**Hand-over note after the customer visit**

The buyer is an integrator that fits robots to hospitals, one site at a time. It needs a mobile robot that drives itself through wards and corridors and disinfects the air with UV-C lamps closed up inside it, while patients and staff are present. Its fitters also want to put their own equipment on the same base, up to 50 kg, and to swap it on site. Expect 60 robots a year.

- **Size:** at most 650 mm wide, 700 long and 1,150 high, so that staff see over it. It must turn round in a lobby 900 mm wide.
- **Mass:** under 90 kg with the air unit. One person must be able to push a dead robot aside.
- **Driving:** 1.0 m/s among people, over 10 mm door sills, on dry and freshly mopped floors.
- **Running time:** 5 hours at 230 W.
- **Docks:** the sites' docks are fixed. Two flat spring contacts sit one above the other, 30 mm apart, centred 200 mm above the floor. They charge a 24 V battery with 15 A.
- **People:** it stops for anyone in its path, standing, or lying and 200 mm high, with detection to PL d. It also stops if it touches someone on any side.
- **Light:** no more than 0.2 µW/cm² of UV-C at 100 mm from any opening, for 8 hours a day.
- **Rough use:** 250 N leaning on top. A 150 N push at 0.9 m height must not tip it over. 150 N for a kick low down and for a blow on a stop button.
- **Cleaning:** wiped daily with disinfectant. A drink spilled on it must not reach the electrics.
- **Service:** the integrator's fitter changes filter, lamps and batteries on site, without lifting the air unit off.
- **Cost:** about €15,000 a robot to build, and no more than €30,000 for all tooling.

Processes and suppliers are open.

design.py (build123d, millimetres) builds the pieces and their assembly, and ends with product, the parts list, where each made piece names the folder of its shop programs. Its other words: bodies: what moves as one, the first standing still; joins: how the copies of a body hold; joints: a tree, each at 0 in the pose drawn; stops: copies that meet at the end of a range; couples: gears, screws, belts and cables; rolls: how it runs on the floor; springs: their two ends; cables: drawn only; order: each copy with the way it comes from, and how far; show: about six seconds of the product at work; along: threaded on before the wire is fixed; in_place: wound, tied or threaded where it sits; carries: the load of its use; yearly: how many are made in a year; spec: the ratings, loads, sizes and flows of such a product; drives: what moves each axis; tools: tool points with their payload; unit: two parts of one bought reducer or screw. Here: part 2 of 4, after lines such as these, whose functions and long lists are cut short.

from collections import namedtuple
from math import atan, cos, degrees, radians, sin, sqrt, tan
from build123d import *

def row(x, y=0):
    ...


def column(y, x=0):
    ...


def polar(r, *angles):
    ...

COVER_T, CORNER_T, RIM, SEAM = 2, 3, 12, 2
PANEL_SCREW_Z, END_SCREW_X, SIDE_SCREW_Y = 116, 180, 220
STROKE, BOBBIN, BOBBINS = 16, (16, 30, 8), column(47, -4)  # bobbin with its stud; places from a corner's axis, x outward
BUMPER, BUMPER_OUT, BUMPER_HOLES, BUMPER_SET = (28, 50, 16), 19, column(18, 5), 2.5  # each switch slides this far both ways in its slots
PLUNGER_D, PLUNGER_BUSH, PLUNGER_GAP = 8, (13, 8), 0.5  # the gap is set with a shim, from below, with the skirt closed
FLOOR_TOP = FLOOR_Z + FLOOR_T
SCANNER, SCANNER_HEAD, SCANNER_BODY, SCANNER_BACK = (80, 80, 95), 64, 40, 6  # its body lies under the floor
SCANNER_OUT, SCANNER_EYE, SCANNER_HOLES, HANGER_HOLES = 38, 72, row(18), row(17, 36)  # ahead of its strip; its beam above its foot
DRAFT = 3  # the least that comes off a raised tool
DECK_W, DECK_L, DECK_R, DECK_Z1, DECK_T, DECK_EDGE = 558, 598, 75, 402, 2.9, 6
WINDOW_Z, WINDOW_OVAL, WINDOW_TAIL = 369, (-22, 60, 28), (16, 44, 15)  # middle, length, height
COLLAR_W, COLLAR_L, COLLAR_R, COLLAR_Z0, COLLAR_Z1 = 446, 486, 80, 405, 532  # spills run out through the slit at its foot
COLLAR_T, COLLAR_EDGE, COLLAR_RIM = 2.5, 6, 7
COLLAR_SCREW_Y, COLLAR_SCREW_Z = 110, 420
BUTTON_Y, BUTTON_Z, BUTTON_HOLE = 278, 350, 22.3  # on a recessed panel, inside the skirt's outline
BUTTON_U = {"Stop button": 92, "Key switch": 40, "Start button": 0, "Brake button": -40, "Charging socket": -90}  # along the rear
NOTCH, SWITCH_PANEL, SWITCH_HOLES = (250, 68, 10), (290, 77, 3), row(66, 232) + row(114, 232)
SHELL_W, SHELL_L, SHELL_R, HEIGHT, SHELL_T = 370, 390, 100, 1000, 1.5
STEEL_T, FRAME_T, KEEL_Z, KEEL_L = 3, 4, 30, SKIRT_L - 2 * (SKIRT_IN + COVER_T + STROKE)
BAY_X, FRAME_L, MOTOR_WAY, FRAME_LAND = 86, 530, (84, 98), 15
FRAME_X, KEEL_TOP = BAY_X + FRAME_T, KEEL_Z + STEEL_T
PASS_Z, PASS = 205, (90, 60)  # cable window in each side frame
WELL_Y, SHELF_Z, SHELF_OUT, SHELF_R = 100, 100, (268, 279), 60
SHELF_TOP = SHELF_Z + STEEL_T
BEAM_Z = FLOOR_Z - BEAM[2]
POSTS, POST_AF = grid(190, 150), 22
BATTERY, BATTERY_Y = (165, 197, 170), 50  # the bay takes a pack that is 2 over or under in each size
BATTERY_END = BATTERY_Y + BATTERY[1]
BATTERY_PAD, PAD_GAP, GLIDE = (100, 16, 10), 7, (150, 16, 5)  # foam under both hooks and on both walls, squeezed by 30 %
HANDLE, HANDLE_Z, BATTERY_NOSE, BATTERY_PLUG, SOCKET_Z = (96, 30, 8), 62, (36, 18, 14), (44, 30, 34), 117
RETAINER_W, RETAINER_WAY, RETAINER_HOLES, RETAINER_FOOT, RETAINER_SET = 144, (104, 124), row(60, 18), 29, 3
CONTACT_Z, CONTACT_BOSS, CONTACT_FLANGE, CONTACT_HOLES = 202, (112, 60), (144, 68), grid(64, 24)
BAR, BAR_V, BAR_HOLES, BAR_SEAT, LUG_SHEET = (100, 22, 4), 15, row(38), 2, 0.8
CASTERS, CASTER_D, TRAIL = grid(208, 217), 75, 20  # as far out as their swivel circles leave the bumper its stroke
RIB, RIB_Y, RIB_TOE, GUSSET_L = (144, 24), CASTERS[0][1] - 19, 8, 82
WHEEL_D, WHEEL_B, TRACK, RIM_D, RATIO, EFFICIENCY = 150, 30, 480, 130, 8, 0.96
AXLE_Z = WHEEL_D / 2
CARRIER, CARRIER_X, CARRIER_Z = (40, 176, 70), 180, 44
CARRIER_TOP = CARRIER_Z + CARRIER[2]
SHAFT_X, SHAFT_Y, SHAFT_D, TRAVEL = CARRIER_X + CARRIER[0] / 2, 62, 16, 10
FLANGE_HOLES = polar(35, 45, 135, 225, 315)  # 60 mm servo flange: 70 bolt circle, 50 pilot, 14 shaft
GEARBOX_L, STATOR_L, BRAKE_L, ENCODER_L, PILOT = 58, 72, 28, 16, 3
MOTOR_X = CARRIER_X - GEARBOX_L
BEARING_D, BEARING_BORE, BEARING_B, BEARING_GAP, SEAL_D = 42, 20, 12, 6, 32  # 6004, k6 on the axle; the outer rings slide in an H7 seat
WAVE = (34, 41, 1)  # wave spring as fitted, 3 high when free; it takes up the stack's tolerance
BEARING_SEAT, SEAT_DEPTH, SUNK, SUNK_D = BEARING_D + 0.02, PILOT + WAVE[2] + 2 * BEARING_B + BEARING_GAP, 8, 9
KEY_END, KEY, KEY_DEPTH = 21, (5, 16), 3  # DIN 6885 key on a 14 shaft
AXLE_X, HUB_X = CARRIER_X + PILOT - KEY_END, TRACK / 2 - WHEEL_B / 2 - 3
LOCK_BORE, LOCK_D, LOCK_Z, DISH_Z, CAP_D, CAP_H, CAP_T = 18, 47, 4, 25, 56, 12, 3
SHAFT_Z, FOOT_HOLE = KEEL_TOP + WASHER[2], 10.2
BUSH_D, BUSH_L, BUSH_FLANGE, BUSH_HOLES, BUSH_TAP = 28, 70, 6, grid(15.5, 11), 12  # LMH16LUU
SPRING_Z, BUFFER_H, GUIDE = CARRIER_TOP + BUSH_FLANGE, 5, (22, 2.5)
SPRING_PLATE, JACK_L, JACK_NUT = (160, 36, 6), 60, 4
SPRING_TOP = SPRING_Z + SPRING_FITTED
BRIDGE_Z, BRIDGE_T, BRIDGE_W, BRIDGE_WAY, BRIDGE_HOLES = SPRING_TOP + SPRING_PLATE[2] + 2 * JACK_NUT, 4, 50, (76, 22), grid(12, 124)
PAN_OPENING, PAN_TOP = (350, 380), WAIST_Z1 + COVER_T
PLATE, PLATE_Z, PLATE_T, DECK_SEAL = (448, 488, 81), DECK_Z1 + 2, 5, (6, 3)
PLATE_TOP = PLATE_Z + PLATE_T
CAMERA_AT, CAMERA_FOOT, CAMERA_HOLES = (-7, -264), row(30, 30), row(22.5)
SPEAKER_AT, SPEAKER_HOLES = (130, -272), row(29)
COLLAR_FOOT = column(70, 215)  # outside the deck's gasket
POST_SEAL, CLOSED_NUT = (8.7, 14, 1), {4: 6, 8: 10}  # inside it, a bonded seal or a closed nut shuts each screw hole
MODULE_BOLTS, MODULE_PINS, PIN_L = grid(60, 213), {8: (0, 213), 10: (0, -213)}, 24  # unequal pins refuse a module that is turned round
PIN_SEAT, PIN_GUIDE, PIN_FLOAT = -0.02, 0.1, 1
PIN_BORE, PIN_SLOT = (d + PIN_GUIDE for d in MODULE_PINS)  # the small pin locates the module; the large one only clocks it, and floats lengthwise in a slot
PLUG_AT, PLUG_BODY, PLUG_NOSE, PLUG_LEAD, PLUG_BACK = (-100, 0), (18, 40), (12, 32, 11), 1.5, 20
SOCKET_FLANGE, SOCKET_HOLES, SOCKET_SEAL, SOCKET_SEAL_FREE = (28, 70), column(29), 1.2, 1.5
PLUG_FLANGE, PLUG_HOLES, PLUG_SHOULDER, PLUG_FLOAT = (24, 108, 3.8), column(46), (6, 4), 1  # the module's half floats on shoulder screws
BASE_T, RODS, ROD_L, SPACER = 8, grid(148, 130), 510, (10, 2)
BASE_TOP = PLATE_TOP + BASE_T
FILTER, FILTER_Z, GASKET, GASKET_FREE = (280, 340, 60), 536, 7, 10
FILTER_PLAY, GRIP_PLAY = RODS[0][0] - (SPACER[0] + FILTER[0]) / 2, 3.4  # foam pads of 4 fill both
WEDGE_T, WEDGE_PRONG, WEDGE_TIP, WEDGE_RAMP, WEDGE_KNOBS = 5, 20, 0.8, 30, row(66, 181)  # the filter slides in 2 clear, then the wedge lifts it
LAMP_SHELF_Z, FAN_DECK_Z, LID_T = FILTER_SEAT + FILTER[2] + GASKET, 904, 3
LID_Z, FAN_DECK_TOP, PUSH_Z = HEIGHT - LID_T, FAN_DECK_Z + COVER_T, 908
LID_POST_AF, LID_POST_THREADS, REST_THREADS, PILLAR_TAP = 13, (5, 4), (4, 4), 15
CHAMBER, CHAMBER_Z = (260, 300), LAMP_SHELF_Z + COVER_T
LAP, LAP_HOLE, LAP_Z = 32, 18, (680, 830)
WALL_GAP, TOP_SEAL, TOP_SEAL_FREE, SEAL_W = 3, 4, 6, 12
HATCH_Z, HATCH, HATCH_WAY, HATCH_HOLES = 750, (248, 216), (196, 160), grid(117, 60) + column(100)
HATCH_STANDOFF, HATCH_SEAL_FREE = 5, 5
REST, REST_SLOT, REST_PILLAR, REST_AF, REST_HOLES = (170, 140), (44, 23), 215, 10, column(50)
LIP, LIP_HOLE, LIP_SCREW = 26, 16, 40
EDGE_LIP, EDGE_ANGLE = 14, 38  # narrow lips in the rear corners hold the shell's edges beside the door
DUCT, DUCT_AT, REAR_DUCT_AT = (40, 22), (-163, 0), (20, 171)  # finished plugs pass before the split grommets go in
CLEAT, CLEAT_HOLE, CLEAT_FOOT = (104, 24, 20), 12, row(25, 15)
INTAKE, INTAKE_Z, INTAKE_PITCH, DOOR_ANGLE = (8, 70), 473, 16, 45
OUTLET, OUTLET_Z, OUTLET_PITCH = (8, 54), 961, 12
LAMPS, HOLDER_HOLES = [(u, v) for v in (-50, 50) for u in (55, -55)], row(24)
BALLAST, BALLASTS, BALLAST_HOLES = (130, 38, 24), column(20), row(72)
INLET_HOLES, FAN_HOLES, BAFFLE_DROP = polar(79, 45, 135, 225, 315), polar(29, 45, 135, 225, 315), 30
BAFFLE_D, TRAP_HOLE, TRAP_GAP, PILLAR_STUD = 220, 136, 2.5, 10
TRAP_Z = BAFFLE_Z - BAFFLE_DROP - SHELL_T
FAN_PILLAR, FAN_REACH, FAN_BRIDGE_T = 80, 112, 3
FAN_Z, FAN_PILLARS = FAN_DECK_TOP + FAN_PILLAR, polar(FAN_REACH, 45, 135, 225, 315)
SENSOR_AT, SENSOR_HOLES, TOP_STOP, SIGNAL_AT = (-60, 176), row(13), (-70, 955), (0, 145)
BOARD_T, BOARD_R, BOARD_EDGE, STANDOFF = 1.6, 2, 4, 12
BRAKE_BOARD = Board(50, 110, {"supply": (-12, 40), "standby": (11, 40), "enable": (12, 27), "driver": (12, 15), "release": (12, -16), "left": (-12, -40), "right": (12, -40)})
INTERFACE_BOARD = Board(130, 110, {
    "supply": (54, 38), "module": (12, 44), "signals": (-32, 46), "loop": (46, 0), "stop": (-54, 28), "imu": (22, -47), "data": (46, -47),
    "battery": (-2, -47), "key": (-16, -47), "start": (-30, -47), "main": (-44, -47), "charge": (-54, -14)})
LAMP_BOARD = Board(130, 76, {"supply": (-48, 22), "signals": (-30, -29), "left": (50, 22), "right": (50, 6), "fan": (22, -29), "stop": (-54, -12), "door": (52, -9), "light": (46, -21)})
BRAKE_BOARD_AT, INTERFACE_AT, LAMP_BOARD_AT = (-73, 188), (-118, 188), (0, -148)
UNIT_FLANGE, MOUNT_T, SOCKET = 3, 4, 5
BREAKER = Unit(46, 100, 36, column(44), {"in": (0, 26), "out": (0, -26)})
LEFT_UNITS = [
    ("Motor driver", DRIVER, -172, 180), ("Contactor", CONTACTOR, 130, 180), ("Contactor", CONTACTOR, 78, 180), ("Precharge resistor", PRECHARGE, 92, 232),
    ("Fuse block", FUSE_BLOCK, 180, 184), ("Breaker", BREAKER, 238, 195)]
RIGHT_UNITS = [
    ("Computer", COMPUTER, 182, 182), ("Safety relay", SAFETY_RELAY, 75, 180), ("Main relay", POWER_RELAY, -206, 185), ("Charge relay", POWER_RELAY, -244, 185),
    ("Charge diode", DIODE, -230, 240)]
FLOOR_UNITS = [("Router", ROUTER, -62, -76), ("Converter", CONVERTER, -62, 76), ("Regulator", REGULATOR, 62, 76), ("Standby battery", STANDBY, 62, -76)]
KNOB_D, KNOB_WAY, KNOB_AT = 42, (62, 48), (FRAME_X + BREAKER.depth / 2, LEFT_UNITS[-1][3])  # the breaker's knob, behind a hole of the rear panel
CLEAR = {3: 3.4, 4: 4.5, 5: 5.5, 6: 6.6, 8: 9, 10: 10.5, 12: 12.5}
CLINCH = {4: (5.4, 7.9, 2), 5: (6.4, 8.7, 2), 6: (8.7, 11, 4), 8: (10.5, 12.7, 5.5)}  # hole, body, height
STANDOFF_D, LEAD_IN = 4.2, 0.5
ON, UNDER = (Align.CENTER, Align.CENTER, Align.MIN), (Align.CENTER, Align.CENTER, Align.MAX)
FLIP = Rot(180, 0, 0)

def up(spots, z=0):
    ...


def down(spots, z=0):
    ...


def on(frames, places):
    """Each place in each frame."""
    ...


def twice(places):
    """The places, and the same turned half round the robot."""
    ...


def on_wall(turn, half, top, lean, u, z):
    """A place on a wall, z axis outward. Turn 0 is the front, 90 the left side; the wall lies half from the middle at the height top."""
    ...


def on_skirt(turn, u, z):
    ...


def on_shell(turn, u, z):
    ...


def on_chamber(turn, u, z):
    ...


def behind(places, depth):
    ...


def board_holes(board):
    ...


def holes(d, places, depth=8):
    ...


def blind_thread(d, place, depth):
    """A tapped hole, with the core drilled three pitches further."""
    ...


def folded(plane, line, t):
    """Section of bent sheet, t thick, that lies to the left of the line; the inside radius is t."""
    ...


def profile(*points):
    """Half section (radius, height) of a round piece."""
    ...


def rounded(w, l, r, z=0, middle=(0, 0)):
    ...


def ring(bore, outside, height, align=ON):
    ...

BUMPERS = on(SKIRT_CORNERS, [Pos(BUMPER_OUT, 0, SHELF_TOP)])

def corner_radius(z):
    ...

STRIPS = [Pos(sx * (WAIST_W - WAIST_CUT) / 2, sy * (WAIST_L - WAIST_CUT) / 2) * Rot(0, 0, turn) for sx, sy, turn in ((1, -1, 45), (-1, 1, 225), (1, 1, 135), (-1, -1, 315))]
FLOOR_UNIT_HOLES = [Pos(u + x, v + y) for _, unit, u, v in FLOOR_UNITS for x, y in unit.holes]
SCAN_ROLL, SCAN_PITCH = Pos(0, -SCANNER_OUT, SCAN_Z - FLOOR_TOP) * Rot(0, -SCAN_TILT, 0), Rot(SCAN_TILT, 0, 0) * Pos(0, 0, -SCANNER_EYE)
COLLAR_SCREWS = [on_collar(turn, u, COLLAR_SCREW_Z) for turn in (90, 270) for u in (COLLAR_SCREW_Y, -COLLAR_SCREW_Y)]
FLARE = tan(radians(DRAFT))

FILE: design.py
def make_top_plate():
    """The module's seat: four M8 nuts, two pins and the socket"""
    with BuildPart() as plate:
        extrude(rounded(*PLATE), PLATE_T)
        extrude(rounded(PLUG_BODY[0] + 1, PLUG_BODY[1] + 1, 3, middle=PLUG_AT), PLATE_T, mode=Mode.SUBTRACT)
        holes(CLEAR[8], up(POSTS))
        holes(CLINCH[8][0], up(MODULE_BOLTS))
        for d, place in MODULE_PINS.items():
            holes(d + PIN_SEAT, [Pos(*place)])
        holes(CLINCH[4][0], on([Pos(*PLUG_AT)], up(SOCKET_HOLES)))
        holes(4, twice(up(COLLAR_FOOT)))
    return plate.part


def make_switch_panel():
    """Stands on the deck pan and takes a hand's blow on the stop button"""
    wide, high, t = SWITCH_PANEL
    with BuildPart() as panel:
        extrude(folded(Plane.YZ, [(SWITCH_HOLES[0][1] - 20, 0), (BUTTON_Y, 0), (BUTTON_Y, high)], t), wide / 2, both=True)
        holes(CLEAR[4], up(SWITCH_HOLES))
        holes(BUTTON_HOLE, on([Pos(0, 0, -PAN_TOP)], BUTTONS.values()))
    return panel.part


def make_collar_bracket():
    """Origin under the robot's middle, on the top plate"""
    edge, high = COLLAR_W / 2 + (COLLAR_Z1 - PLATE_TOP) * FLARE - COLLAR_T / cos(radians(DRAFT)), 24
    with BuildPart() as bracket:
        extrude(folded(Plane.XZ, [(COLLAR_FOOT[0][0] - 8, 0), (edge, 0), (edge - high * FLARE, high)], COVER_T), COLLAR_SCREW_Y + 12, both=True)
        holes(CLEAR[4], up(COLLAR_FOOT))
        holes(CLINCH[4][0], on([Pos(0, 0, -PLATE_TOP)], COLLAR_SCREWS[:2]), 6)
    return bracket.part


# Upright

SHELL_SCREWS = [on_shell(turn, u, FILTER_Z - LIP_HOLE) for turn in (0, 90, 270) for u in (LIP_SCREW, -LIP_SCREW)]
CLEAT_SCREWS = [on_shell(turn, u, BASE_TOP + CLEAT_HOLE) for turn in (0, 90, 270) for u in (LIP_SCREW, -LIP_SCREW)]
CLEATS = [on_shell(turn, 0, 0) * Rot(-90, 0, 0) * Pos(0, SHELL_T) for turn in (0, 90, 270)]
DOOR_SCREWS = [on_shell(180, u, z + LIP_HOLE) for z in (LAMP_SHELF_Z, FAN_DECK_Z) for u in (LIP_SCREW, -LIP_SCREW)]
SHELL_EDGES = [Pos(way * (SHELL_W / 2 - SHELL_R), SHELL_L / 2 - SHELL_R) * Rot(0, 0, way * (90 + EDGE_ANGLE)) for way in (1, -1)]
EDGE_LIP_R = sqrt((SHELL_R - SHELL_T) ** 2 - (EDGE_LIP / 2) ** 2)
UPPER_SCREWS, UPPER_NUTS = ([  # at upper shelf and fan deck: beside both seams and on the right wall
    place for z in (LAMP_SHELF_Z + LIP_HOLE, FAN_DECK_Z + LIP_HOLE)
    for place in on(SHELL_EDGES, [on_wall(0, r, 0, 0, 0, z)]) + [on_shell(270, u, z) for u in (LIP_SCREW, -LIP_SCREW)]] for r in (SHELL_R, EDGE_LIP_R + SHELL_T))
INSIDE = (SHELL_W - 2 * SHELL_T - 1, SHELL_L - 2 * SHELL_T - 1, SHELL_R - SHELL_T - 0.5)
SHELL_OWN = Pos(0, 0, -BASE_TOP)


def wrap(door):
    """The upright's skin, parted on its rear corners: the door, or all the rest. Air enters behind the collar and leaves under the lid."""
    x, y, reach = SHELL_W / 2 - SHELL_R, SHELL_L / 2 - SHELL_R, 2 * SHELL_R
    (dx, dy), = polar(reach, DOOR_ANGLE + (0.4 if door else -0.4))
    with BuildPart() as skin:
        with BuildSketch():
            RectangleRounded(SHELL_W, SHELL_L, SHELL_R)
            RectangleRounded(SHELL_W - 2 * SHELL_T, SHELL_L - 2 * SHELL_T, SHELL_R - SHELL_T, mode=Mode.SUBTRACT)
            Polygon((-x, y), (x, y), (x + dx, y + dy), (-x - dx, y + dy), align=None, mode=Mode.INTERSECT if door else Mode.SUBTRACT)
        extrude(amount=LID_Z - 0.5 - BASE_TOP)
        with BuildSketch(*[Plane(SHELL_OWN * on_shell(turn, 0, INTAKE_Z)) for turn in ((180,) if door else (0, 90, 270))]):
            with GridLocations(INTAKE_PITCH, 0, 9, 1):
                SlotOverall(INTAKE[1], INTAKE[0], rotation=90)
        extrude(amount=3, both=True, mode=Mode.SUBTRACT)
        with BuildSketch(Plane(SHELL_OWN * (on_shell(180, 0, OUTLET_Z) if door else on_shell(270, 2 * OUTLET_PITCH, OUTLET_Z)))):
            with GridLocations(OUTLET_PITCH, 0, 13 if door else 11, 1):
                SlotOverall(OUTLET[1], OUTLET[0], rotation=90)
        extrude(amount=3, both=True, mode=Mode.SUBTRACT)
        holes(CLEAR[4], on([SHELL_OWN], DOOR_SCREWS if door else SHELL_SCREWS + CLEAT_SCREWS))
        if not door:
            holes(BUTTON_HOLE, [SHELL_OWN * on_shell(270, *TOP_STOP)])
    return skin.part


def make_shell():
    with BuildPart() as shell:
        add(wrap(False))
        holes(CLEAR[4], on([SHELL_OWN], UPPER_SCREWS))
    return shell.part


def make_door():
    return wrap(True)


def make_lid():
    """Closed and flush, so that it wipes clean; it covers the rim of shell and door"""
    with BuildPart() as lid:
        extrude(rounded(SHELL_W, SHELL_L, SHELL_R), LID_T)
        with Locations(up(RODS, LID_T)):
            CounterSinkHole(CLEAR[4] / 2, 4.5, counter_sink_angle=90)
        holes(BUTTON_HOLE, [Pos(*SIGNAL_AT)])
    return lid.part


# Inside the upright

def pin_slot(grow=0):
    with BuildSketch() as outline:
        with Locations(MODULE_PINS[10]):
            SlotCenterToCenter(2 * PIN_FLOAT, PIN_SLOT + 2 * grow, rotation=90)
    return outline.sketch


def module_plate():
    with BuildPart() as base:
        with BuildSketch():
            RectangleRounded(SHELL_W, SHELL_L, SHELL_R)
            RectangleRounded(2 * MODULE_BOLTS[0][0] + 30, 2 * MODULE_BOLTS[0][1] + 30, 10)
            with Locations((33, 0)):
                RectangleRounded(212, 324, 40, mode=Mode.SUBTRACT)
            with Locations(PLUG_AT):
                RectangleRounded(SOCKET_FLANGE[0] + 3, SOCKET_FLANGE[1] + 3, 4, mode=Mode.SUBTRACT)
        extrude(amount=BASE_T)
        holes(CLEAR[8], up(MODULE_BOLTS))
        holes(5, up(RODS))
        holes(4, on([Pos(*PLUG_AT)], up(PLUG_HOLES)) + on(CLEATS, up(CLEAT_FOOT)))
    return base.part


def make_module_base():
    with BuildPart() as base:
        add(module_plate())
        with Locations(down([MODULE_PINS[8]])):
            CounterSinkHole(PIN_BORE / 2, PIN_BORE / 2 + LEAD_IN, counter_sink_angle=90)
        extrude(pin_slot(), BASE_T, mode=Mode.SUBTRACT)
        chamfer(base.edges(Select.LAST).group_by(Axis.Z)[0], LEAD_IN)
    return base.part


def make_shell_cleat():
    """Ties the shell's foot to the base, so that a push on the upright passes the tie rods by."""
    long, foot, high = CLEAT
    with BuildPart() as cleat:
        extrude(folded(Plane.YZ, [(0, high), (0, 0), (foot, 0)], COVER_T), long / 2, both=True)
        holes(CLEAR[4], up(CLEAT_FOOT))
        holes(CLINCH[4][0], on([Rot(90, 0, 0)], up(row(LIP_SCREW, CLEAT_HOLE))))
    return cleat.part


DUCTS = [Pos(*DUCT_AT) * Rot(0, 0, 90), Pos(*REAR_DUCT_AT)]


def partition(turns, ducts):
    """A plate across the upright, with a lip turned up toward each of the named walls, and one toward each edge of the shell."""
    with BuildPart() as plate:
        extrude(rounded(*INSIDE), COVER_T)
        for turn in turns:
            edge = Rot(0, 0, turn) * Pos(0, SHELL_T - (SHELL_W if turn % 180 else SHELL_L) / 2)
            extrude(edge * rounded(2 * LIP_SCREW + 46, 14, 1), COVER_T, mode=Mode.SUBTRACT)
            extrude(edge * folded(Plane.YZ, [(0, LIP), (0, 0), (8, 0)], COVER_T), LIP_SCREW + 20, both=True)
            holes(CLINCH[4][0], [on_shell(turn, u, LIP_HOLE) for u in (LIP_SCREW, -LIP_SCREW)])
        for corner in SHELL_EDGES:
            edge = corner * Pos(0, -EDGE_LIP_R)
            extrude(edge * rounded(EDGE_LIP + 6, 14, 1), COVER_T, mode=Mode.SUBTRACT)
            extrude(edge * folded(Plane.YZ, [(0, LIP), (0, 0), (8, 0)], COVER_T), EDGE_LIP / 2, both=True)
            holes(CLINCH[4][0], [edge * on_wall(0, 0, 0, 0, 0, LIP_HOLE)])
        holes(CLEAR[5], up(RODS))
        with BuildSketch():
            with Locations(ducts):
                SlotOverall(*DUCT)
        extrude(amount=COVER_T, mode=Mode.SUBTRACT)
    return plate.part


def make_shelf():
    """One lies under the filter, lips down, and one over it, lips up."""
    with BuildPart() as shelf:
        add(partition((0, 90, 180, 270), DUCTS[:1]))
        extrude(rounded(CHAMBER[0] - 20, CHAMBER[1] - 20, 15), COVER_T, mode=Mode.SUBTRACT)
    return shelf.part


def make_filter_wedge():
    """A fork that is pushed in under the filter's edges, between the spacer tubes, and lifts it against its gasket; the door keeps it in."""
    wide, tip = FILTER[0] + 2 * FILTER_PLAY - 2, 2 - FILTER[1] / 2
    with BuildPart() as wedge:
        with BuildSketch():
            RectangleRounded(*INSIDE)
            with Locations((0, tip)):
                Rectangle(wide, SHELL_L, align=(Align.CENTER, Align.MIN), mode=Mode.INTERSECT)
            with Locations((0, -2 * WEDGE_PRONG)):
                RectangleRounded(wide - 2 * WEDGE_PRONG, FILTER[1] + 2 * WEDGE_PRONG, 20, mode=Mode.SUBTRACT)
        extrude(amount=WEDGE_T)
        with BuildSketch(Plane.YZ):
            Polygon((tip, WEDGE_TIP), (tip + (WEDGE_T - WEDGE_TIP) / tan(radians(WEDGE_RAMP)), WEDGE_T), (tip, WEDGE_T), align=None)
        extrude(amount=wide, both=True, mode=Mode.SUBTRACT)
        with Locations(down(WEDGE_KNOBS)):
            CounterSinkHole(CLEAR[4] / 2, 4.5, counter_sink_angle=90)
    return wedge.part


def make_fan_deck():
    """Carries inlet ring, fan and lamp board; it is the black roof of the light trap."""
    with BuildPart() as deck:
        add(partition((180, 270), DUCTS))
        holes(144, [Pos()])
        holes(CLEAR[4], up(INLET_HOLES))
        holes(CLEAR[5], up(FAN_PILLARS))
        holes(CLINCH[4][0], on([Pos(*SENSOR_AT)], up(SENSOR_HOLES)))
        holes(STANDOFF_D, on([Pos(*LAMP_BOARD_AT)], up(board_holes(LAMP_BOARD))))
    return deck.part


def make_fan_bridge():
    """A cross on four pillars, from which the fan hangs over its inlet ring."""
    with BuildPart() as bridge:
        with BuildSketch() as cross:
            for turn in (45, 135):
                SlotCenterToCenter(2 * FAN_REACH, 36, rotation=turn)
            fillet(cross.vertices().sort_by_distance((0, 0, 0))[:4], 40)
        extrude(amount=FAN_BRIDGE_T)
        holes(CLEAR[5], up(FAN_PILLARS))
        holes(CLEAR[4], up(FAN_HOLES))
    return bridge.part


LAP_SEATS = twice([on_chamber(90, LAP_HOLE - CHAMBER[1] / 2, z) for z in LAP_Z])
HATCH_SEAT, CHAMBER_OWN = on_chamber(180, 0, HATCH_Z), Pos(0, 0, -CHAMBER_Z)


def chamber_ears():
    """Two ears at the foot of the right wall, which lie under the spacer tubes."""
    x = -CHAMBER[0] / 2
    with BuildPart() as ears:
        for rod_x, rod_y in RODS[2:]:
            extrude(folded(Plane.XZ.offset(rod_y), [(rod_x - 12, 0), (x, 0), (x, 10)], SHELL_T), 14, both=True)
        holes(CLEAR[5], up(RODS[2:]))
    return ears.part


def chamber_half():
    """Right and front wall, with a flange that laps inside the other half. Two halves make the closed UV chamber."""
    x, y = CHAMBER[0] / 2 + SHELL_T, CHAMBER[1] / 2 + SHELL_T
    line = [(-x, y - 2 * SHELL_T - 0.5), (-x, -y), (x - SHELL_T, -y), (x - SHELL_T, LAP - y)]
    with BuildPart() as walls:
        extrude(folded(Plane.XY.offset(WALL_GAP), line, SHELL_T), FAN_DECK_Z - TOP_SEAL - CHAMBER_Z - WALL_GAP, dir=(0, 0, 1))
        add(chamber_ears())
        holes(CLINCH[4][0], on([CHAMBER_OWN], LAP_SEATS[:2]))
        holes(CLEAR[4], on([CHAMBER_OWN], LAP_SEATS[2:]))
    return walls.part


def make_reflector():
    return chamber_half()


def make_rear_reflector():
    """The half that stands turned round, with the way in to the lamps."""
    seat = CHAMBER_OWN * on_chamber(0, 0, HATCH_Z)
    with BuildPart() as reflector:
        add(chamber_half())
        extrude(seat * rounded(*HATCH_WAY, 10), 5, both=True, mode=Mode.SUBTRACT)
        holes(STANDOFF_D, on([seat], up(HATCH_HOLES)))
    return reflector.part


def make_lamp_hatch():
    """Carries lamps, rest and ballasts, and comes out with them as one cassette. Six standoffs set the squeeze of its gasket."""
    with BuildPart() as hatch:
        extrude(rounded(*HATCH, 15), COVER_T)
        holes(CLEAR[3], up(HATCH_HOLES) + on(up(LAMPS), up(HOLDER_HOLES)))
        holes(CLEAR[4], up(REST_HOLES))
        holes(12, up(LAMPS))
        holes(CLINCH[4][0], on(up(BALLASTS), up(BALLAST_HOLES)))
    return hatch.part


def make_lamp_rest():
    """Steadies the lamps' free ends in silicone grommets; it goes over them on the bench, in plain view."""
    with BuildPart() as rest:
        with BuildSketch():
            RectangleRounded(*REST, 10)
            with Locations(LAMPS):
                SlotOverall(*REST_SLOT, mode=Mode.SUBTRACT)
        extrude(amount=SHELL_T)
        holes(CLEAR[4], up(REST_HOLES))
    return rest.part


def make_light_baffle():
    with BuildPart() as baffle:
        Cylinder(BAFFLE_D / 2, COVER_T, align=ON)
        holes(CLEAR[4], up(INLET_HOLES))
    return baffle.part


def make_light_trap():
    """A matt black pan round the baffle, with its rim in the chamber's gasket. Air comes in at the middle, goes round the baffle's edge and back to the fan;
    light that takes this way meets black twice or more."""
    x, y = (size / 2 - TRAP_GAP for size in CHAMBER)
    high, relief = FAN_DECK_Z - TOP_SEAL - TRAP_Z, 2 * SHELL_T + 0.5
    with BuildPart() as trap:
        for plane, wall, half in ((Plane.XZ, x, y), (Plane.YZ, y, x)):
            extrude(folded(plane, [(-wall, high), (-wall, 0), (wall, 0), (wall, high)], SHELL_T), half - relief, both=True)
            with BuildSketch(plane):
                with Locations(row(wall - SHELL_T / 2, relief)):
                    Rectangle(SHELL_T, high - relief, align=(Align.CENTER, Align.MIN))
            extrude(amount=half - SHELL_T - 0.2, both=True)
        holes(TRAP_HOLE, [Pos()])
        holes(CLEAR[4], up(INLET_HOLES))
    return trap.part


def spacer(z0, z1):
    return ring(SPACER[0] - 2 * SPACER[1], SPACER[0], z1 - z0)


def make_intake_spacer():
    return spacer(BASE_TOP, FILTER_Z - COVER_T)


def make_filter_spacer():
    return spacer(FILTER_Z, LAMP_SHELF_Z)


def make_chamber_spacer():
    return spacer(CHAMBER_Z + SHELL_T, FAN_DECK_Z)


def pillar(af, long, foot, top):
    """Hexagon bar, tapped at both ends."""
    with BuildPart() as part:
        with BuildSketch():
            RegularPolygon(af / 2, 6, major_radius=False)
        extrude(amount=long)
        blind_thread(top, Pos(0, 0, long), PILLAR_TAP)
        blind_thread(foot, FLIP, PILLAR_TAP)
    return part.part


def make_lid_post():
    return pillar(LID_POST_AF, LID_Z - FAN_DECK_TOP, *LID_POST_THREADS)


def make_rest_pillar():
    return pillar(REST_AF, REST_PILLAR, *REST_THREADS)


def bare_board(board):
    with BuildPart() as part:
        extrude(rounded(board.w, board.h, BOARD_R), BOARD_T)
        holes(3.2, up(board_holes(board)))
    return part.part


def make_brake_board():
    return bare_board(BRAKE_BOARD)


def make_interface_board():
    return bare_board(INTERFACE_BOARD)


def make_lamp_board():
    return bare_board(LAMP_BOARD)


# Bought parts

def hex_socket(af, top, depth):
    with BuildSketch(Plane.XY.offset(top - depth)) as socket:
        RegularPolygon(af / 2, 6, major_radius=False)
    extrude(socket.sketch, depth + 1, mode=Mode.SUBTRACT)


def cap_screw(d, long):
    head = {3: 5.5, 4: 7, 5: 8.5, 6: 10, 8: 13}[d]
    with BuildPart() as screw:
        Cylinder(d / 2, long, align=UNDER)
        Cylinder(head / 2, d, align=ON)
        hex_socket(0.8 * d, d, d / 2)
    return screw.part


def button_screw(d, long):
    r, high = {3: 5.7, 4: 7.6, 5: 9.5, 6: 10.5, 8: 14}[d] / 2, 0.55 * d
    with BuildPart() as screw:
        revolve(profile((0, -long), (d / 2, -long), (d / 2, 0), (r, 0), (r, 0.15 * high), (0.8 * r, 0.65 * high), (0.45 * r, high), (0, high)), Axis.Z)
        hex_socket(0.6 * d, high, 0.7 * high)
    return screw.part


def sunk_screw(d, long):
    with BuildPart() as screw:
        revolve(profile((0, -long), (d / 2, -long), (d / 2, -0.62 * d), (1.12 * d, 0), (0, 0)), Axis.Z)
        hex_socket(0.6 * d, 0, 0.4 * d)
    return screw.part


def hex_bolt(d, long, af, high):
    with BuildPart() as bolt:
        with BuildSketch():
            RegularPolygon(af / 2, 6, major_radius=False)
        extrude(amount=high)
        Cylinder(d / 2, long, align=UNDER)
    return bolt.part


def nut(d, af, high):
    with BuildPart() as part:
        with BuildSketch():
            RegularPolygon(af / 2, 6, major_radius=False)
            Circle(d / 2, mode=Mode.SUBTRACT)
        extrude(amount=high)
    return part.part


def clinch_nut(d, shank=0.9):
    hole, body, high = CLINCH[d]
    with BuildPart() as part:
        revolve(profile((d / 2, -shank), (hole / 2, -shank), (hole / 2, 0), (body / 2, 0), (body / 2, high), (d / 2, high)), Axis.Z)
    return part.part


def closed_nut(d, shank):
    """A clinch nut with a blind thread, which lets no liquid through."""
    (hole, body, _), high = CLINCH[d], CLOSED_NUT[d]
    with BuildPart() as part:
        revolve(profile((d / 2, -shank), (hole / 2, -shank), (hole / 2, 0), (body / 2, 0), (body / 2, high), (0, high), (0, high - 1), (d / 2, high - 1)), Axis.Z)
    return part.part


def make_shoulder_screw():
    d, long = PLUG_SHOULDER
    with BuildPart() as screw:
        revolve(profile((0, -7), (2, -7), (2, 0), (d / 2, 0), (d / 2, long), (d, long), (d, long + 3), (0, long + 3)), Axis.Z)
        hex_socket(3, long + 3, 2)
    return screw.part


def make_trap_pillar():
    with BuildPart() as part:
        add(hex_bolt(4, PILLAR_STUD, 7, BAFFLE_DROP))
        holes(4, [Pos(0, 0, BAFFLE_DROP)], PILLAR_STUD)
    return part.part


def rod(d, long, align=UNDER):
    with BuildPart() as part:
        Cylinder(d / 2, long, align=align)
        chamfer(part.edges().filter_by(GeomType.CIRCLE), d / 10)
    return part.part


def grommet(long, wide, t, lip=2):
    """Rubber edging for a round or oblong hole in sheet that is t thick."""
    shape = lambda grow: SlotOverall(long + 2 * grow, wide + 2 * grow) if long > wide else Circle(wide / 2 + grow)
    with BuildPart() as part:
        for z, high, grow in ((-1.5, 1.5, 1), (0, t, 0), (t, 1.5, 3)):
            with BuildSketch(Plane.XY.offset(z)):
                shape(grow)
            extrude(amount=high)
        with BuildSketch():
            shape(-lip)
        extrude(amount=2 * t + 2, both=True, mode=Mode.SUBTRACT)
    return part.part


def make_caster_top():
    with BuildPart() as top:
        revolve(profile((0, 20), (6, 20), (6, 0), (24, 0), (29, -5), (29, -12), (8, -12), (8, -19), (0, -19)), Axis.Z)
    return top.part


def make_caster_fork():
    axle = CASTER_D / 2 - SHELF_Z
    with BuildPart() as fork:
        with Locations((0, 0, -12)):
            Cylinder(31, 8, align=UNDER)
            Box(62, 40, 8, align=UNDER)
        Hole(8.05)
        with BuildSketch(Plane.YZ.offset(28), Plane.YZ.offset(-31)):
            Polygon((-20, -20), (TRAIL - 10, axle - 8), (TRAIL + 10, axle - 8), (TRAIL + 12, axle + 6), (20, -20), align=None)
        extrude(amount=3, dir=(1, 0, 0))
        with Locations((0, TRAIL, axle)):
            Cylinder(4, 66, rotation=(0, 90, 0))
    return fork.part


def make_caster_wheel():
    with BuildPart() as wheel:
        with Locations((0, 0, 15), (0, 0, -15)):
            Cylinder(CASTER_D / 2, 22)
        fillet(wheel.edges().filter_by(GeomType.CIRCLE), 5)
        holes(50, [Pos(0, 0, 26), Pos(0, 0, -26)], 3)
        Cylinder(11, 55.6)
        Hole(4.03)
    return wheel.part


def make_battery():
    """A closed pack without bare poles; pull handle and sunk socket are on its outer end."""
    end = Plane.XZ.offset(-BATTERY[1] / 2)
    wide, reach, bar = HANDLE
    with BuildPart() as battery:
        Box(*BATTERY, align=ON)
        fillet(battery.edges(), 5)
        with BuildSketch(Plane.XY.offset(HANDLE_Z)):
            with Locations((0, BATTERY[1] / 2)):
                RectangleRounded(wide, 2 * reach, 1.5 * bar)
                RectangleRounded(wide - 2 * bar, 2 * (reach - bar), bar / 2, mode=Mode.SUBTRACT)
        extrude(amount=bar, both=True)
        extrude(end * rounded(*BATTERY_NOSE[:2], 4, middle=(0, SOCKET_Z)), BATTERY_NOSE[2], mode=Mode.SUBTRACT)
    return battery.part


def make_battery_plug():
    with BuildPart() as plug:
        extrude(rounded(*BATTERY_PLUG[:2], 5), BATTERY_PLUG[2])
        extrude(rounded(*BATTERY_NOSE[:2], 4), -BATTERY_NOSE[2])
    return plug.part


def make_bobbin():
    """z = 0 is the tapped end, under the skirt's bracket; the stud at the other goes into the outrigger's shelf."""
    d, long, stud_l = BOBBIN
    with BuildPart() as bobbin:
        Cylinder(d / 2, long, align=UNDER)
        Cylinder(2.5, long + stud_l, align=UNDER)
        Hole(2.5, 7)
    return bobbin.part


def make_bumper_switch():
    with BuildPart() as switch:
        extrude(rounded(*BUMPER[:2], 3), BUMPER[2])
        with Locations((BUMPER[0] / 2, 0, BUMPER[2] / 2)):
            Cylinder(PLUNGER_BUSH[0] / 2, PLUNGER_BUSH[1], rotation=(0, 90, 0), align=ON)
        holes(4, up(BUMPER_HOLES), 10)
    return switch.part


def make_bumper_plunger():
    """Points at the middle of a skirt corner; 1.5 mm of travel opens both contacts, and it follows the skirt's whole stroke."""
    r, z, root = PLUNGER_D / 2, BUMPER[2] / 2, BUMPER[0] / 2 + PLUNGER_BUSH[1]
    ball = corner_radius(SHELF_TOP + z) - CORNER_T - PLUNGER_GAP - r - BUMPER_OUT
    with BuildPart() as plunger:
        with Locations((root, 0, z)):
            Cylinder(r, ball - root, rotation=(0, 90, 0), align=ON)
        with Locations((ball, 0, z)):
            Sphere(r, rotation=(0, 90, 0))
    return plunger.part

def make_cable_lug():
    with BuildPart() as lug:
        with BuildSketch():
            Circle(4)
            Rectangle(10, 5, align=(Align.MIN, Align.CENTER))
            Circle(2.15, mode=Mode.SUBTRACT)
        extrude(amount=LUG_SHEET)
        with Locations((7, 0, 3)):
            Cylinder(3, 9, rotation=(0, 90, 0), align=ON)
    return lug.part


def servo_flange(z, high):
    with BuildSketch(Plane.XY.offset(z)) as flange:
        RectangleRounded(60, 60, 5)
    extrude(flange.sketch, high)


def make_gearbox_case():
    with BuildPart() as case:
        servo_flange(0, 14)
        servo_flange(GEARBOX_L - 10, 10)
        Cylinder(29, GEARBOX_L, align=ON)
        Cylinder(BEARING_D / 2 - 0.02, GEARBOX_L + PILOT, align=ON)
        revolve(profile((0, 0), (25, 0), (25, 3.5), (22, 3.5), (22, 46), (15, 46), (15, GEARBOX_L + PILOT), (0, GEARBOX_L + PILOT)), Axis.Z, mode=Mode.SUBTRACT)
        holes(5, up(FLANGE_HOLES, 7) + up(FLANGE_HOLES, GEARBOX_L - 5), 7)
    return case.part


def make_gearbox_sun():
    with BuildPart() as sun:
        revolve(profile((7, 5), (13, 5), (13, 32), (4, 32), (4, 36), (0, 36), (0, 31), (7, 31)), Axis.Z)
    return sun.part


def make_gearbox_output():
    """The planet carrier with its hollow, keyed shaft."""
    end = GEARBOX_L + PILOT - 1
    with BuildPart() as output:
        revolve(profile((4.2, 33), (21.5, 33), (21.5, 45.9), (14.97, 45.9), (14.97, end), (7, end), (7, 38), (0, 38), (0, 36.5), (4.2, 36.5)), Axis.Z)
        with Locations((0, 0, 38)):
            Box(9.3, KEY[0], end - 38, align=(Align.MIN, Align.CENTER, Align.MIN), mode=Mode.SUBTRACT)
    return output.part


def make_key():
    with BuildPart() as key:
        with BuildSketch():
            SlotOverall(KEY[1], KEY[0])
        extrude(amount=KEY[0])
    return key.part


BRAKE_Z, CODE_Z = -STATOR_L - BRAKE_L / 2, -STATOR_L - BRAKE_L - ENCODER_L / 2
MOTOR_PLUGS, MOTOR_PLUG_H = {"power": (0, 14 - STATOR_L), "brake": (0, BRAKE_Z), "encoder A": (-9, CODE_Z), "encoder B": (9, CODE_Z)}, 40


def motor_section(z0, z1, plug, room):
    """A length of the motor's body behind its flange, with its sockets on top."""
    with BuildPart() as section:
        with BuildSketch(Plane.XY.offset(-z1)) as outline:
            Rectangle(60, 60)
            chamfer(outline.vertices(), 18)
        extrude(amount=z1 - z0)
        with Locations([(u, 0, z) for name, (u, z) in MOTOR_PLUGS.items() if name.startswith(plug)]):
            Cylinder(6.5, MOTOR_PLUG_H, rotation=(-90, 0, 0), align=ON)
        with Locations((0, 0, 2 - z1)):
            Cylinder(room / 2, z1 - z0 - 4, align=ON, mode=Mode.SUBTRACT)
        holes(8.1, [Pos(0, 0, -z0)], z1 - z0 - 2 * (plug == "encoder"))
    return section.part


def make_motor_stator():
    with BuildPart() as stator:
        add(motor_section(7, STATOR_L, "power", 35))
        servo_flange(-7, 7)
        Cylinder(24.99, PILOT, align=ON)
        holes(14.06, [Pos()], 10)
        holes(CLEAR[5], up(FLANGE_HOLES))
    return stator.part


def make_motor_brake():
    return motor_section(STATOR_L, STATOR_L + BRAKE_L, "brake", 44)


def make_motor_encoder():
    return motor_section(STATOR_L + BRAKE_L, STATOR_L + BRAKE_L + ENCODER_L, "encoder", 40)


def make_motor_rotor():
    """Shaft with its magnets, brake disc and code disc."""
    brake, code = BRAKE_Z, CODE_Z
    with BuildPart() as rotor:
        revolve(profile((0, 30), (7, 30), (7, -9.1), (17, -9.1), (17, 4 - STATOR_L), (4, 4 - STATOR_L), (4, brake + 3), (21, brake + 3), (21, brake - 3), (4, brake - 3),
                        (4, code + 1), (17, code + 1), (17, code - 1), (0, code - 1)), Axis.Z)
    return rotor.part


def make_taper_lock():
    with BuildPart() as lock:
        Cylinder(LOCK_D / 2, DISH_Z - 1 - LOCK_Z, align=ON)
        with Locations(up(polar(16.5, *range(0, 360, 45)), DISH_Z - 1 - LOCK_Z)):
            Cylinder(5, 6, align=ON)
        Hole(LOCK_BORE / 2 - 0.01)
    return lock.part


def make_ball_bush():
    with BuildPart() as bush:
        with BuildSketch():
            Circle(24)
            Rectangle(48, 34, mode=Mode.INTERSECT)
        extrude(amount=BUSH_FLANGE)
        Cylinder(BUSH_D / 2 - 0.01, BUSH_L - BUSH_FLANGE, align=UNDER)
        Hole(SHAFT_D / 2 + 0.01)
        with Locations(up(BUSH_HOLES, BUSH_FLANGE)):
            CounterBoreHole(CLEAR[4] / 2, 3.75, 4, BUSH_FLANGE)
    return bush.part


def housed(unit, can=False, fins=0):
    """A bought electrical unit: flange, body, and a socket for each lead."""
    wide, high = (unit.w - 22, unit.h) if unit.holes[0][0] else (unit.w, unit.h - 26)
    with BuildPart() as part:
        extrude(rounded(unit.w, unit.h, 5), MOUNT_T)
        if can:
            Cylinder(unit.w / 2 - 1, unit.depth, align=ON)
        else:
            extrude(rounded(wide, high, 4), unit.depth)
        if fins:
            with Locations(up([(wide / 2 - 8 - 6 * k, 0) for k in range(fins)], unit.depth)):
                Box(3, high, 10, align=UNDER, mode=Mode.SUBTRACT)
        with Locations(up(unit.plugs.values(), unit.depth)):
            Box(11, 10, SOCKET, align=ON)
        holes(CLEAR[4], up(unit.holes))
    return part.part


def make_breaker_knob():
    """On an extension shaft; its wing lies in a hole of the rear panel, inside the skirt's outline, so that a wall meets the bumper first."""
    end = DECK_L / 2 + 4 - LEFT_UNITS[-1][2]
    with BuildPart() as knob:
        with BuildSketch(Plane.YZ.offset(BREAKER.w / 2)):
            with Locations((0, BREAKER.depth / 2)):
                Circle(6)
        extrude(amount=end - 15 - BREAKER.w / 2)
        with Locations((end - 15, 0, BREAKER.depth / 2)):
            Cylinder(KNOB_D / 2, 4, rotation=(0, 90, 0))
            Box(15, KNOB_D - 6, 10, align=(Align.MIN, Align.CENTER, Align.CENTER))
    return knob.part


def make_scanner():
    """Origin under the head's axis; the optics look out between floor and deck."""
    r, high = SCANNER_HEAD / 2, SCANNER[2]
    with BuildPart() as scanner:
        extrude(rounded(*SCANNER[:2], 8, middle=(0, SCANNER_BACK)), SCANNER_BODY)
        revolve(profile((0, 0), (r, 0), (r, SCANNER_EYE - 17), (r - 5, SCANNER_EYE - 17), (r - 1, SCANNER_EYE + 17), (r, SCANNER_EYE + 17), (r, high), (0, high)), Axis.Z)
        holes(5, up(SCANNER_HOLES))
    return scanner.part


def make_camera():
    with BuildPart() as camera:
        with BuildSketch():
            SlotOverall(90, 25)
        extrude(amount=25)
        holes(9, up([(-30, 0), (-12, 0), (12, 0), (32, 0)], 25), 1)
        holes(3, up(CAMERA_HOLES), 6)
    return camera.part


def eared(w, l, high, spots, d=4):
    """A small box with two screw ears."""
    with BuildPart() as part:
        extrude(rounded(w, l, 3), high)
        extrude(rounded(max(2 * spots[0][0] + 12, 14), max(2 * spots[0][1] + 12, 14), 3), UNIT_FLANGE)
        holes(CLEAR[d], up(spots))
    return part.part


def make_speaker():
    with BuildPart() as speaker:
        extrude(rounded(2 * SPEAKER_HOLES[0][0] + 12, 14, 3), UNIT_FLANGE)
        revolve(profile((0, 0), (22, 0), (22, 5), (13, 12), (13, 20), (0, 20)), Axis.Z)
        revolve(profile((0, 0), (19, 0), (8, 8), (0, 8)), Axis.Z, mode=Mode.SUBTRACT)
        holes(CLEAR[4], up(SPEAKER_HOLES))
    return speaker.part


def pad(w, l, high):
    with BuildPart() as part:
        extrude(rounded(w, l, 2), high)
    return part.part


BUTTON_DEPTH = 42


def panel_switch(*head):
    """A 22 mm panel device; the head's outline runs from the panel to the axis."""
    with BuildPart() as switch:
        revolve(profile((0, -BUTTON_DEPTH), (10, -BUTTON_DEPTH), (10, -16), (11, -16), (11, 0), *head), Axis.Z)
    return switch.part


def make_stop_button():
    return panel_switch((20, 0), (20, 2), (14, 8), (14, 14), (0, 14))


def make_stop_mushroom():
    with BuildPart() as mushroom:
        revolve(profile((0, 14), (16, 14), (20, 27), (18, 30), (0, 31)), Axis.Z)
    return mushroom.part


def make_push_button():
    return panel_switch((15, 0), (15, 4), (14, 6), (11.5, 6), (11.5, 5), (0, 5))


def make_charging_socket():
    return panel_switch((15, 0), (15, 3), (14, 3), (14, 10), (12, 12), (0, 12))


def make_signal_lamp():
    return panel_switch((14, 0), (14, 1), (10, 2), (0, 2))


def make_key_switch():
    with BuildPart() as switch:
        add(panel_switch((15, 0), (15, 6), (12, 12), (0, 12)))
        with Locations((0, 0, 12)):
            Box(2.5, 18, 16, align=ON)
    return switch.part


def connector_nose(z, play=0):
    """Outline of the blind-mate connector's nose, keyed by one cut corner."""
    with BuildSketch(Plane.XY.offset(z)) as nose:
        Rectangle(PLUG_NOSE[0] - 2 * play, PLUG_NOSE[1] - 2 * play)
        chamfer(nose.vertices().group_by(Axis.X)[-1].sort_by(Axis.Y)[0], 4)
    return nose.sketch


def make_module_socket():
    """The robot's half, on a gasket on top of the plate; z = 0 is the flange's seat. The nose is the robot's, so the module stands flat."""
    with BuildPart() as socket:
        extrude(rounded(*SOCKET_FLANGE, 3), UNIT_FLANGE)
        extrude(rounded(*PLUG_BODY, 3), -PLUG_BACK)
        extrude(connector_nose(UNIT_FLANGE, 0.2), PLUG_NOSE[2])
        chamfer(socket.edges().group_by(Axis.Z)[-1], PLUG_LEAD)
        holes(CLEAR[4], up(SOCKET_HOLES))
    return socket.part


def make_socket_gasket():
    with BuildPart() as gasket:
        extrude(rounded(*SOCKET_FLANGE, 3), SOCKET_SEAL_FREE)
        extrude(rounded(*PLUG_BODY, 3), SOCKET_SEAL_FREE, mode=Mode.SUBTRACT)
        holes(CLEAR[4], up(SOCKET_HOLES))
    return gasket.part


def make_module_plug():
    """The module's half; z = 0 is the flange's seat. Its funnel finds the nose, and its wide holes let it follow."""
    mouth = SOCKET_SEAL + UNIT_FLANGE + LEAD_IN - BASE_T
    with BuildPart() as plug:
        extrude(rounded(*PLUG_BODY, 3, mouth), PLUG_BACK - mouth)
        extrude(rounded(*PLUG_FLANGE[:2], 3), PLUG_FLANGE[2])
        extrude(connector_nose(mouth), PLUG_NOSE[2], mode=Mode.SUBTRACT)
        chamfer(plug.faces().sort_by(Axis.Z)[0].inner_wires()[0].edges(), PLUG_LEAD)
        holes(PLUG_SHOULDER[0] + 2 * PLUG_FLOAT, up(PLUG_HOLES))
    return plug.part


def make_filter():
    """Pleated pack in a frame with two grips; the frame's lower edges are chamfered."""
    with BuildPart() as pack:
        Box(*FILTER, align=ON)
        chamfer(pack.edges().group_by(Axis.Z)[0].filter_by(Axis.X), 2)
        with Locations((0, 0, FILTER[2] / 2)):
            Box(100, SHELL_L - 2 * (SHELL_T + GRIP_PLAY), 8)
        with Locations((0, 0, FILTER[2]), (0, 0, 0)):
            with GridLocations(0, 20, 1, 14):
                Box(FILTER[0] - 36, 10, 30, mode=Mode.SUBTRACT)
    return pack.part


def make_wedge_knob():
    with BuildPart() as knob:
        revolve(profile((2, 0), (6, 0), (5, 4), (5, 11), (8, 15), (8, 19), (7, 20), (0, 20), (0, 10), (2, 10)), Axis.Z)
    return knob.part


def foam_frame(w, l, r, high, wide=SEAL_W):
    """Foam tape round an opening of w by l."""
    with BuildPart() as gasket:
        extrude(rounded(w + 2 * wide, l + 2 * wide, r + wide), high)
        extrude(rounded(w, l, r), high, mode=Mode.SUBTRACT)
    return gasket.part


def make_chamber_bead():
    """Sealant under the chamber's walls and round their ears."""
    ears = chamber_ears()
    with BuildPart() as bead:
        extrude(rounded(CHAMBER[0] + 6, CHAMBER[1] + 6, 3), WALL_GAP)
        extrude(rounded(CHAMBER[0] - 8, CHAMBER[1] - 8, 3), WALL_GAP, mode=Mode.SUBTRACT)
        add([ears, Rot(0, 0, 180) * ears], mode=Mode.SUBTRACT)
    return bead.part


LAMP_PINS, HOLDER_H = row(5.5) + row(16), 18  # 2G11 cap


def make_lamp_holder():
    with BuildPart() as holder:
        extrude(rounded(60, 30, 4), HOLDER_H + 8)
        extrude(rounded(44.2, 24.2, 4, HOLDER_H), 8, mode=Mode.SUBTRACT)
        holes(2.4, up(LAMP_PINS, HOLDER_H), 7)
        holes(3, up(HOLDER_HOLES))
    return holder.part


def make_lamp():
    with BuildPart() as lamp:
        extrude(rounded(44, 24, 4), 28)
        with Locations(row(10.5)):
            Cylinder(8.75, 220, align=ON)
        fillet(lamp.edges().group_by(Axis.Z)[-1], 6)
        with Locations((0, 0, 207)):
            Cylinder(5, 21, rotation=(0, 90, 0))
        with Locations(LAMP_PINS):
            Cylinder(1.2, 6.5, align=UNDER)
    return lamp.part


def make_inlet_ring():
    """Its straight throat reaches 3 into the impeller, with 2.5 of gap all round."""
    with BuildPart() as inlet:
        revolve(profile((85, 0), (85, 1.5), (72, 1.5), (65, 3.5), (62.5, 7), (62.5, 14), (61, 14), (61, 6.5), (64, 2.2), (71.5, 0)), Axis.Z)
        holes(CLEAR[4], up(INLET_HOLES), 2)
    return inlet.part


def make_fan_stator():
    with BuildPart() as stator:
        revolve(profile((0, 0), (38, 0), (38, -10), (28, -10), (28, -42), (0, -42)), Axis.Z)
        holes(4, up(FAN_HOLES))
    return stator.part


def make_fan_impeller():
    with BuildPart() as impeller:
        revolve(profile((0, -42.1), (28.1, -42.1), (28.1, -12), (95, -12), (95, -14), (35, -14), (35, -48), (0, -48)), Axis.Z)
        revolve(profile((65, -69), (67, -69), (70, -58), (95, -56), (95, -54), (68, -56)), Axis.Z)
        with BuildSketch(Plane.XY.offset(-13)):
            with PolarLocations(0, 7):
                SlotArc(Edge.make_three_point_arc((55, 0), (72, 20), (80, 45)), 2)
        extrude(amount=-43.2)
    return impeller.part


# Where each copy stands. A place's z axis points the way that the copy comes from.

AXIS = twice([Pos(0, 0, AXLE_Z) * Location(Plane.YZ)])
FRAMES = twice([Location(Plane.YZ.offset(BAY_X))])
SHAFTS = twice(up(column(SHAFT_Y, SHAFT_X)))
BAYS = twice([Pos(0, 0, KEEL_TOP)])
FRAME_UNITS = [(name, unit, frame * Pos(u, z, FRAME_T)) for frame, units in zip(FRAMES, (LEFT_UNITS, RIGHT_UNITS)) for name, unit, u, z in units]
UNITS = FRAME_UNITS + [(name, unit, Pos(x, y, FLOOR_TOP)) for name, unit, x, y in FLOOR_UNITS]
JACKS = twice([Pos(SHAFT_X, 0)])
PANEL_SCREWS = [  # two at each corner
    on_skirt(turn, way * (SIDE_SCREW_Y if turn % 180 else END_SCREW_X), PANEL_SCREW_Z) for k in range(1, 5) for turn, way in ((90 * k, 1), (90 * k + 90, -1))]
CONTACTS = on_skirt(180, 0, CONTACT_Z)
BARS = on([CONTACTS], up(column(BAR_V), BAR_SEAT))
BOARD_SEATS = {  # on the far face of the sheet that carries the board
    "Brake board": (BRAKE_BOARD, FRAMES[0] * Pos(*BRAKE_BOARD_AT), "Left frame-1"),
    "Interface board": (INTERFACE_BOARD, FRAMES[1] * Pos(*INTERFACE_AT), "Right frame-1"),
    "Lamp board": (LAMP_BOARD, Pos(*LAMP_BOARD_AT, FAN_DECK_Z), "Fan deck-1"),
}
BUTTONS = {name: on_wall(180, BUTTON_Y, 0, 0, u, BUTTON_Z) for name, u in BUTTON_U.items()}
STOPS = [BUTTONS["Stop button"], on_shell(270, *TOP_STOP)]
CAMERA = Pos(*CAMERA_AT, WINDOW_Z) * Rot(90, 0, 0)
SCANNERS = on(STRIPS[:2], [Pos(0, 0, FLOOR_TOP) * SCAN_ROLL * SCAN_PITCH])
HATCH_PLACE = HATCH_SEAT * Pos(0, 0, HATCH_STANDOFF - SHELL_T)
REST_PLACE = HATCH_PLACE * Pos(0, 0, -REST_PILLAR) * FLIP
HOLDERS, BALLAST_SEATS = on([HATCH_PLACE], up(LAMPS, COVER_T)), on([HATCH_PLACE], up(BALLASTS, COVER_T))
SIGNAL = Pos(*SIGNAL_AT, HEIGHT)
TERMINAL_DEPTH = BAR[2] + BAR_SEAT + COVER_T + 6 + 3.2  # bar, block and first nut
TERMINALS = [bar * Rot(0, 0, turn) * Pos(*BAR_HOLES[0], BAR[2]) for bar, turn in zip(BARS, (0, 180))]


def along(*xs):
    return on(AXIS, [Pos(0, 0, x) for x in xs])


def lifted(places, z):
    return on([Pos(0, 0, z)], places)


def inward(places, depth):
    """The same places on the inner face of a wall, facing in."""
    return on(behind(places, depth), [FLIP])


at = {
    "Keel": [Pos(0, 0, KEEL_Z)],
    "Left frame": FRAMES[:1],
    "Right frame": FRAMES[1:],
    "Outrigger": twice([Pos()]),
    "Caster rib": twice(on(up(column(RIB_Y, FRAME_X), SHELF_TOP), [Rot(90, 0, 0)])),
    "Caster gusset": twice(on(up(column(RIB_Y, FRAME_X), SHELF_Z), [Rot(90, 0, 0)])),
    "Battery stop": on(BAYS, [Pos(0, BATTERY_Y, BATTERY[2] + PAD_GAP)]),
    "Cross beam": up(column(POSTS[0][1]), BEAM_Z),
    "Frame grommet": on(FRAMES, [Pos(0, PASS_Z)]),
    "Caster top": up(CASTERS, SHELF_Z),
    "Caster wheel": [Pos(x, y + TRAIL, CASTER_D / 2) * Rot(0, 90, 0) for x, y in CASTERS],
    "Caster nut": up(CASTERS, SHELF_TOP),
    "Wheel carrier": along(CARRIER_X),
    "Axle": along(AXLE_X),
    "Key": on(along(AXLE_X + KEY_END / 2), [Pos(7 - KEY_DEPTH, 0) * Rot(0, 90, 0)]),
    "Bearing inner ring": along(CARRIER_X + PILOT + WAVE[2], CARRIER_X + SEAT_DEPTH - BEARING_B),
    "Wave spring": along(CARRIER_X + PILOT),
    "Lip seal": along(CARRIER_X + CARRIER[0] - 5),
    "Gearbox case": along(MOTOR_X),
    "Gearbox screw": on(along(CARRIER_X + CARRIER[0] - SUNK), up(FLANGE_HOLES)),
    "Motor screw": on(along(MOTOR_X - 7), down(FLANGE_HOLES)),
    "Wheel hub": along(HUB_X),
    "Tread": along(TRACK / 2),
    "Taper lock": along(HUB_X + LOCK_Z),
    "Hub cap": along(HUB_X + DISH_Z - 1),
    "Cap screw": along(HUB_X + DISH_Z - 1 + CAP_H),
    "Ball bush": on(SHAFTS, [Pos(0, 0, CARRIER_TOP) * Rot(0, 0, 90)]),
    "Bush screw": on(SHAFTS, on([Rot(0, 0, 90)], up(BUSH_HOLES, SPRING_Z - 4))),
    "Guide shaft": lifted(SHAFTS, SHAFT_Z),
    "Shaft washer": on(SHAFTS, [Pos(0, 0, SHAFT_Z) * FLIP]),
    "Shaft screw": on(SHAFTS, [Pos(0, 0, KEEL_TOP) * FLIP]),
    "Lower buffer": on(SHAFTS, [Pos(0, 0, SHAFT_Z + BUFFER_H) * FLIP]),
    "Upper buffer": lifted(SHAFTS, SPRING_Z + TRAVEL),
    "Spring": lifted(SHAFTS, SPRING_Z),
    "Spring guide": lifted(SHAFTS, SPRING_Z + TRAVEL + BUFFER_H),
    "Spring plate": lifted(JACKS, SPRING_TOP),
    "Jack bolt": lifted(JACKS, BRIDGE_Z + BRIDGE_T),
    "Jack nut": on(JACKS, [Pos(0, 0, z) * FLIP for z in (BRIDGE_Z, BRIDGE_Z - JACK_NUT, SPRING_TOP)]),
    "Top bracket": lifted(JACKS, SHELF_TOP),
    "Shaft nut": lifted(SHAFTS, BRIDGE_Z + BRIDGE_T),
    "Bracket nut": on(JACKS, down(BRIDGE_HOLES, SHELF_Z)),
    "Bracket screw": on(JACKS, up(BRIDGE_HOLES, SHELF_TOP + BRIDGE_T)),
    "Battery": on(BAYS, [Pos(0, BATTERY_Y + BATTERY[1] / 2)]),
    "Battery pad": on(BAYS, down([(0, BATTERY_Y + 15), (0, BATTERY_END - 15)], BATTERY[2] + PAD_GAP)),
    "Battery plug": on(BAYS, [Pos(0, BATTERY_END, SOCKET_Z) * Rot(-90, 0, 0)]),
    "Glide strip": on(FRAMES, down(row(BATTERY_Y + BATTERY[1] / 2, SHELF_TOP + GLIDE[1] / 2))),
    "Bumper switch": BUMPERS,
    "Bumper screw": on(BUMPERS, down(BUMPER_HOLES, -STEEL_T)),
    "Battery retainer": on(BAYS, [Pos(0, BATTERY_END)]),
    "Retainer screw": on(on(BAYS, [Pos(0, BATTERY_END)]), up(RETAINER_HOLES, STEEL_T)),
    "Retainer nut": on(on(BAYS, [Pos(0, BATTERY_END)]), down(RETAINER_HOLES, -STEEL_T)),
    **{name: [place for other, _, place in UNITS if other == name] for name, *_ in UNITS},
    "Unit screw": [place * hole for _, unit, place in FRAME_UNITS for hole in up(unit.holes, MOUNT_T)],
    "Floor screw": lifted(FLOOR_UNIT_HOLES, FLOOR_TOP + MOUNT_T),
    **{name: [seat * Pos(0, 0, STANDOFF)] for name, (_, seat, _) in BOARD_SEATS.items()},
    "Standoff": [seat * hole for board, seat, _ in BOARD_SEATS.values() for hole in up(board_holes(board))],
    "Board screw": [seat * hole for board, seat, _ in BOARD_SEATS.values() for hole in up(board_holes(board), STANDOFF + BOARD_T)],
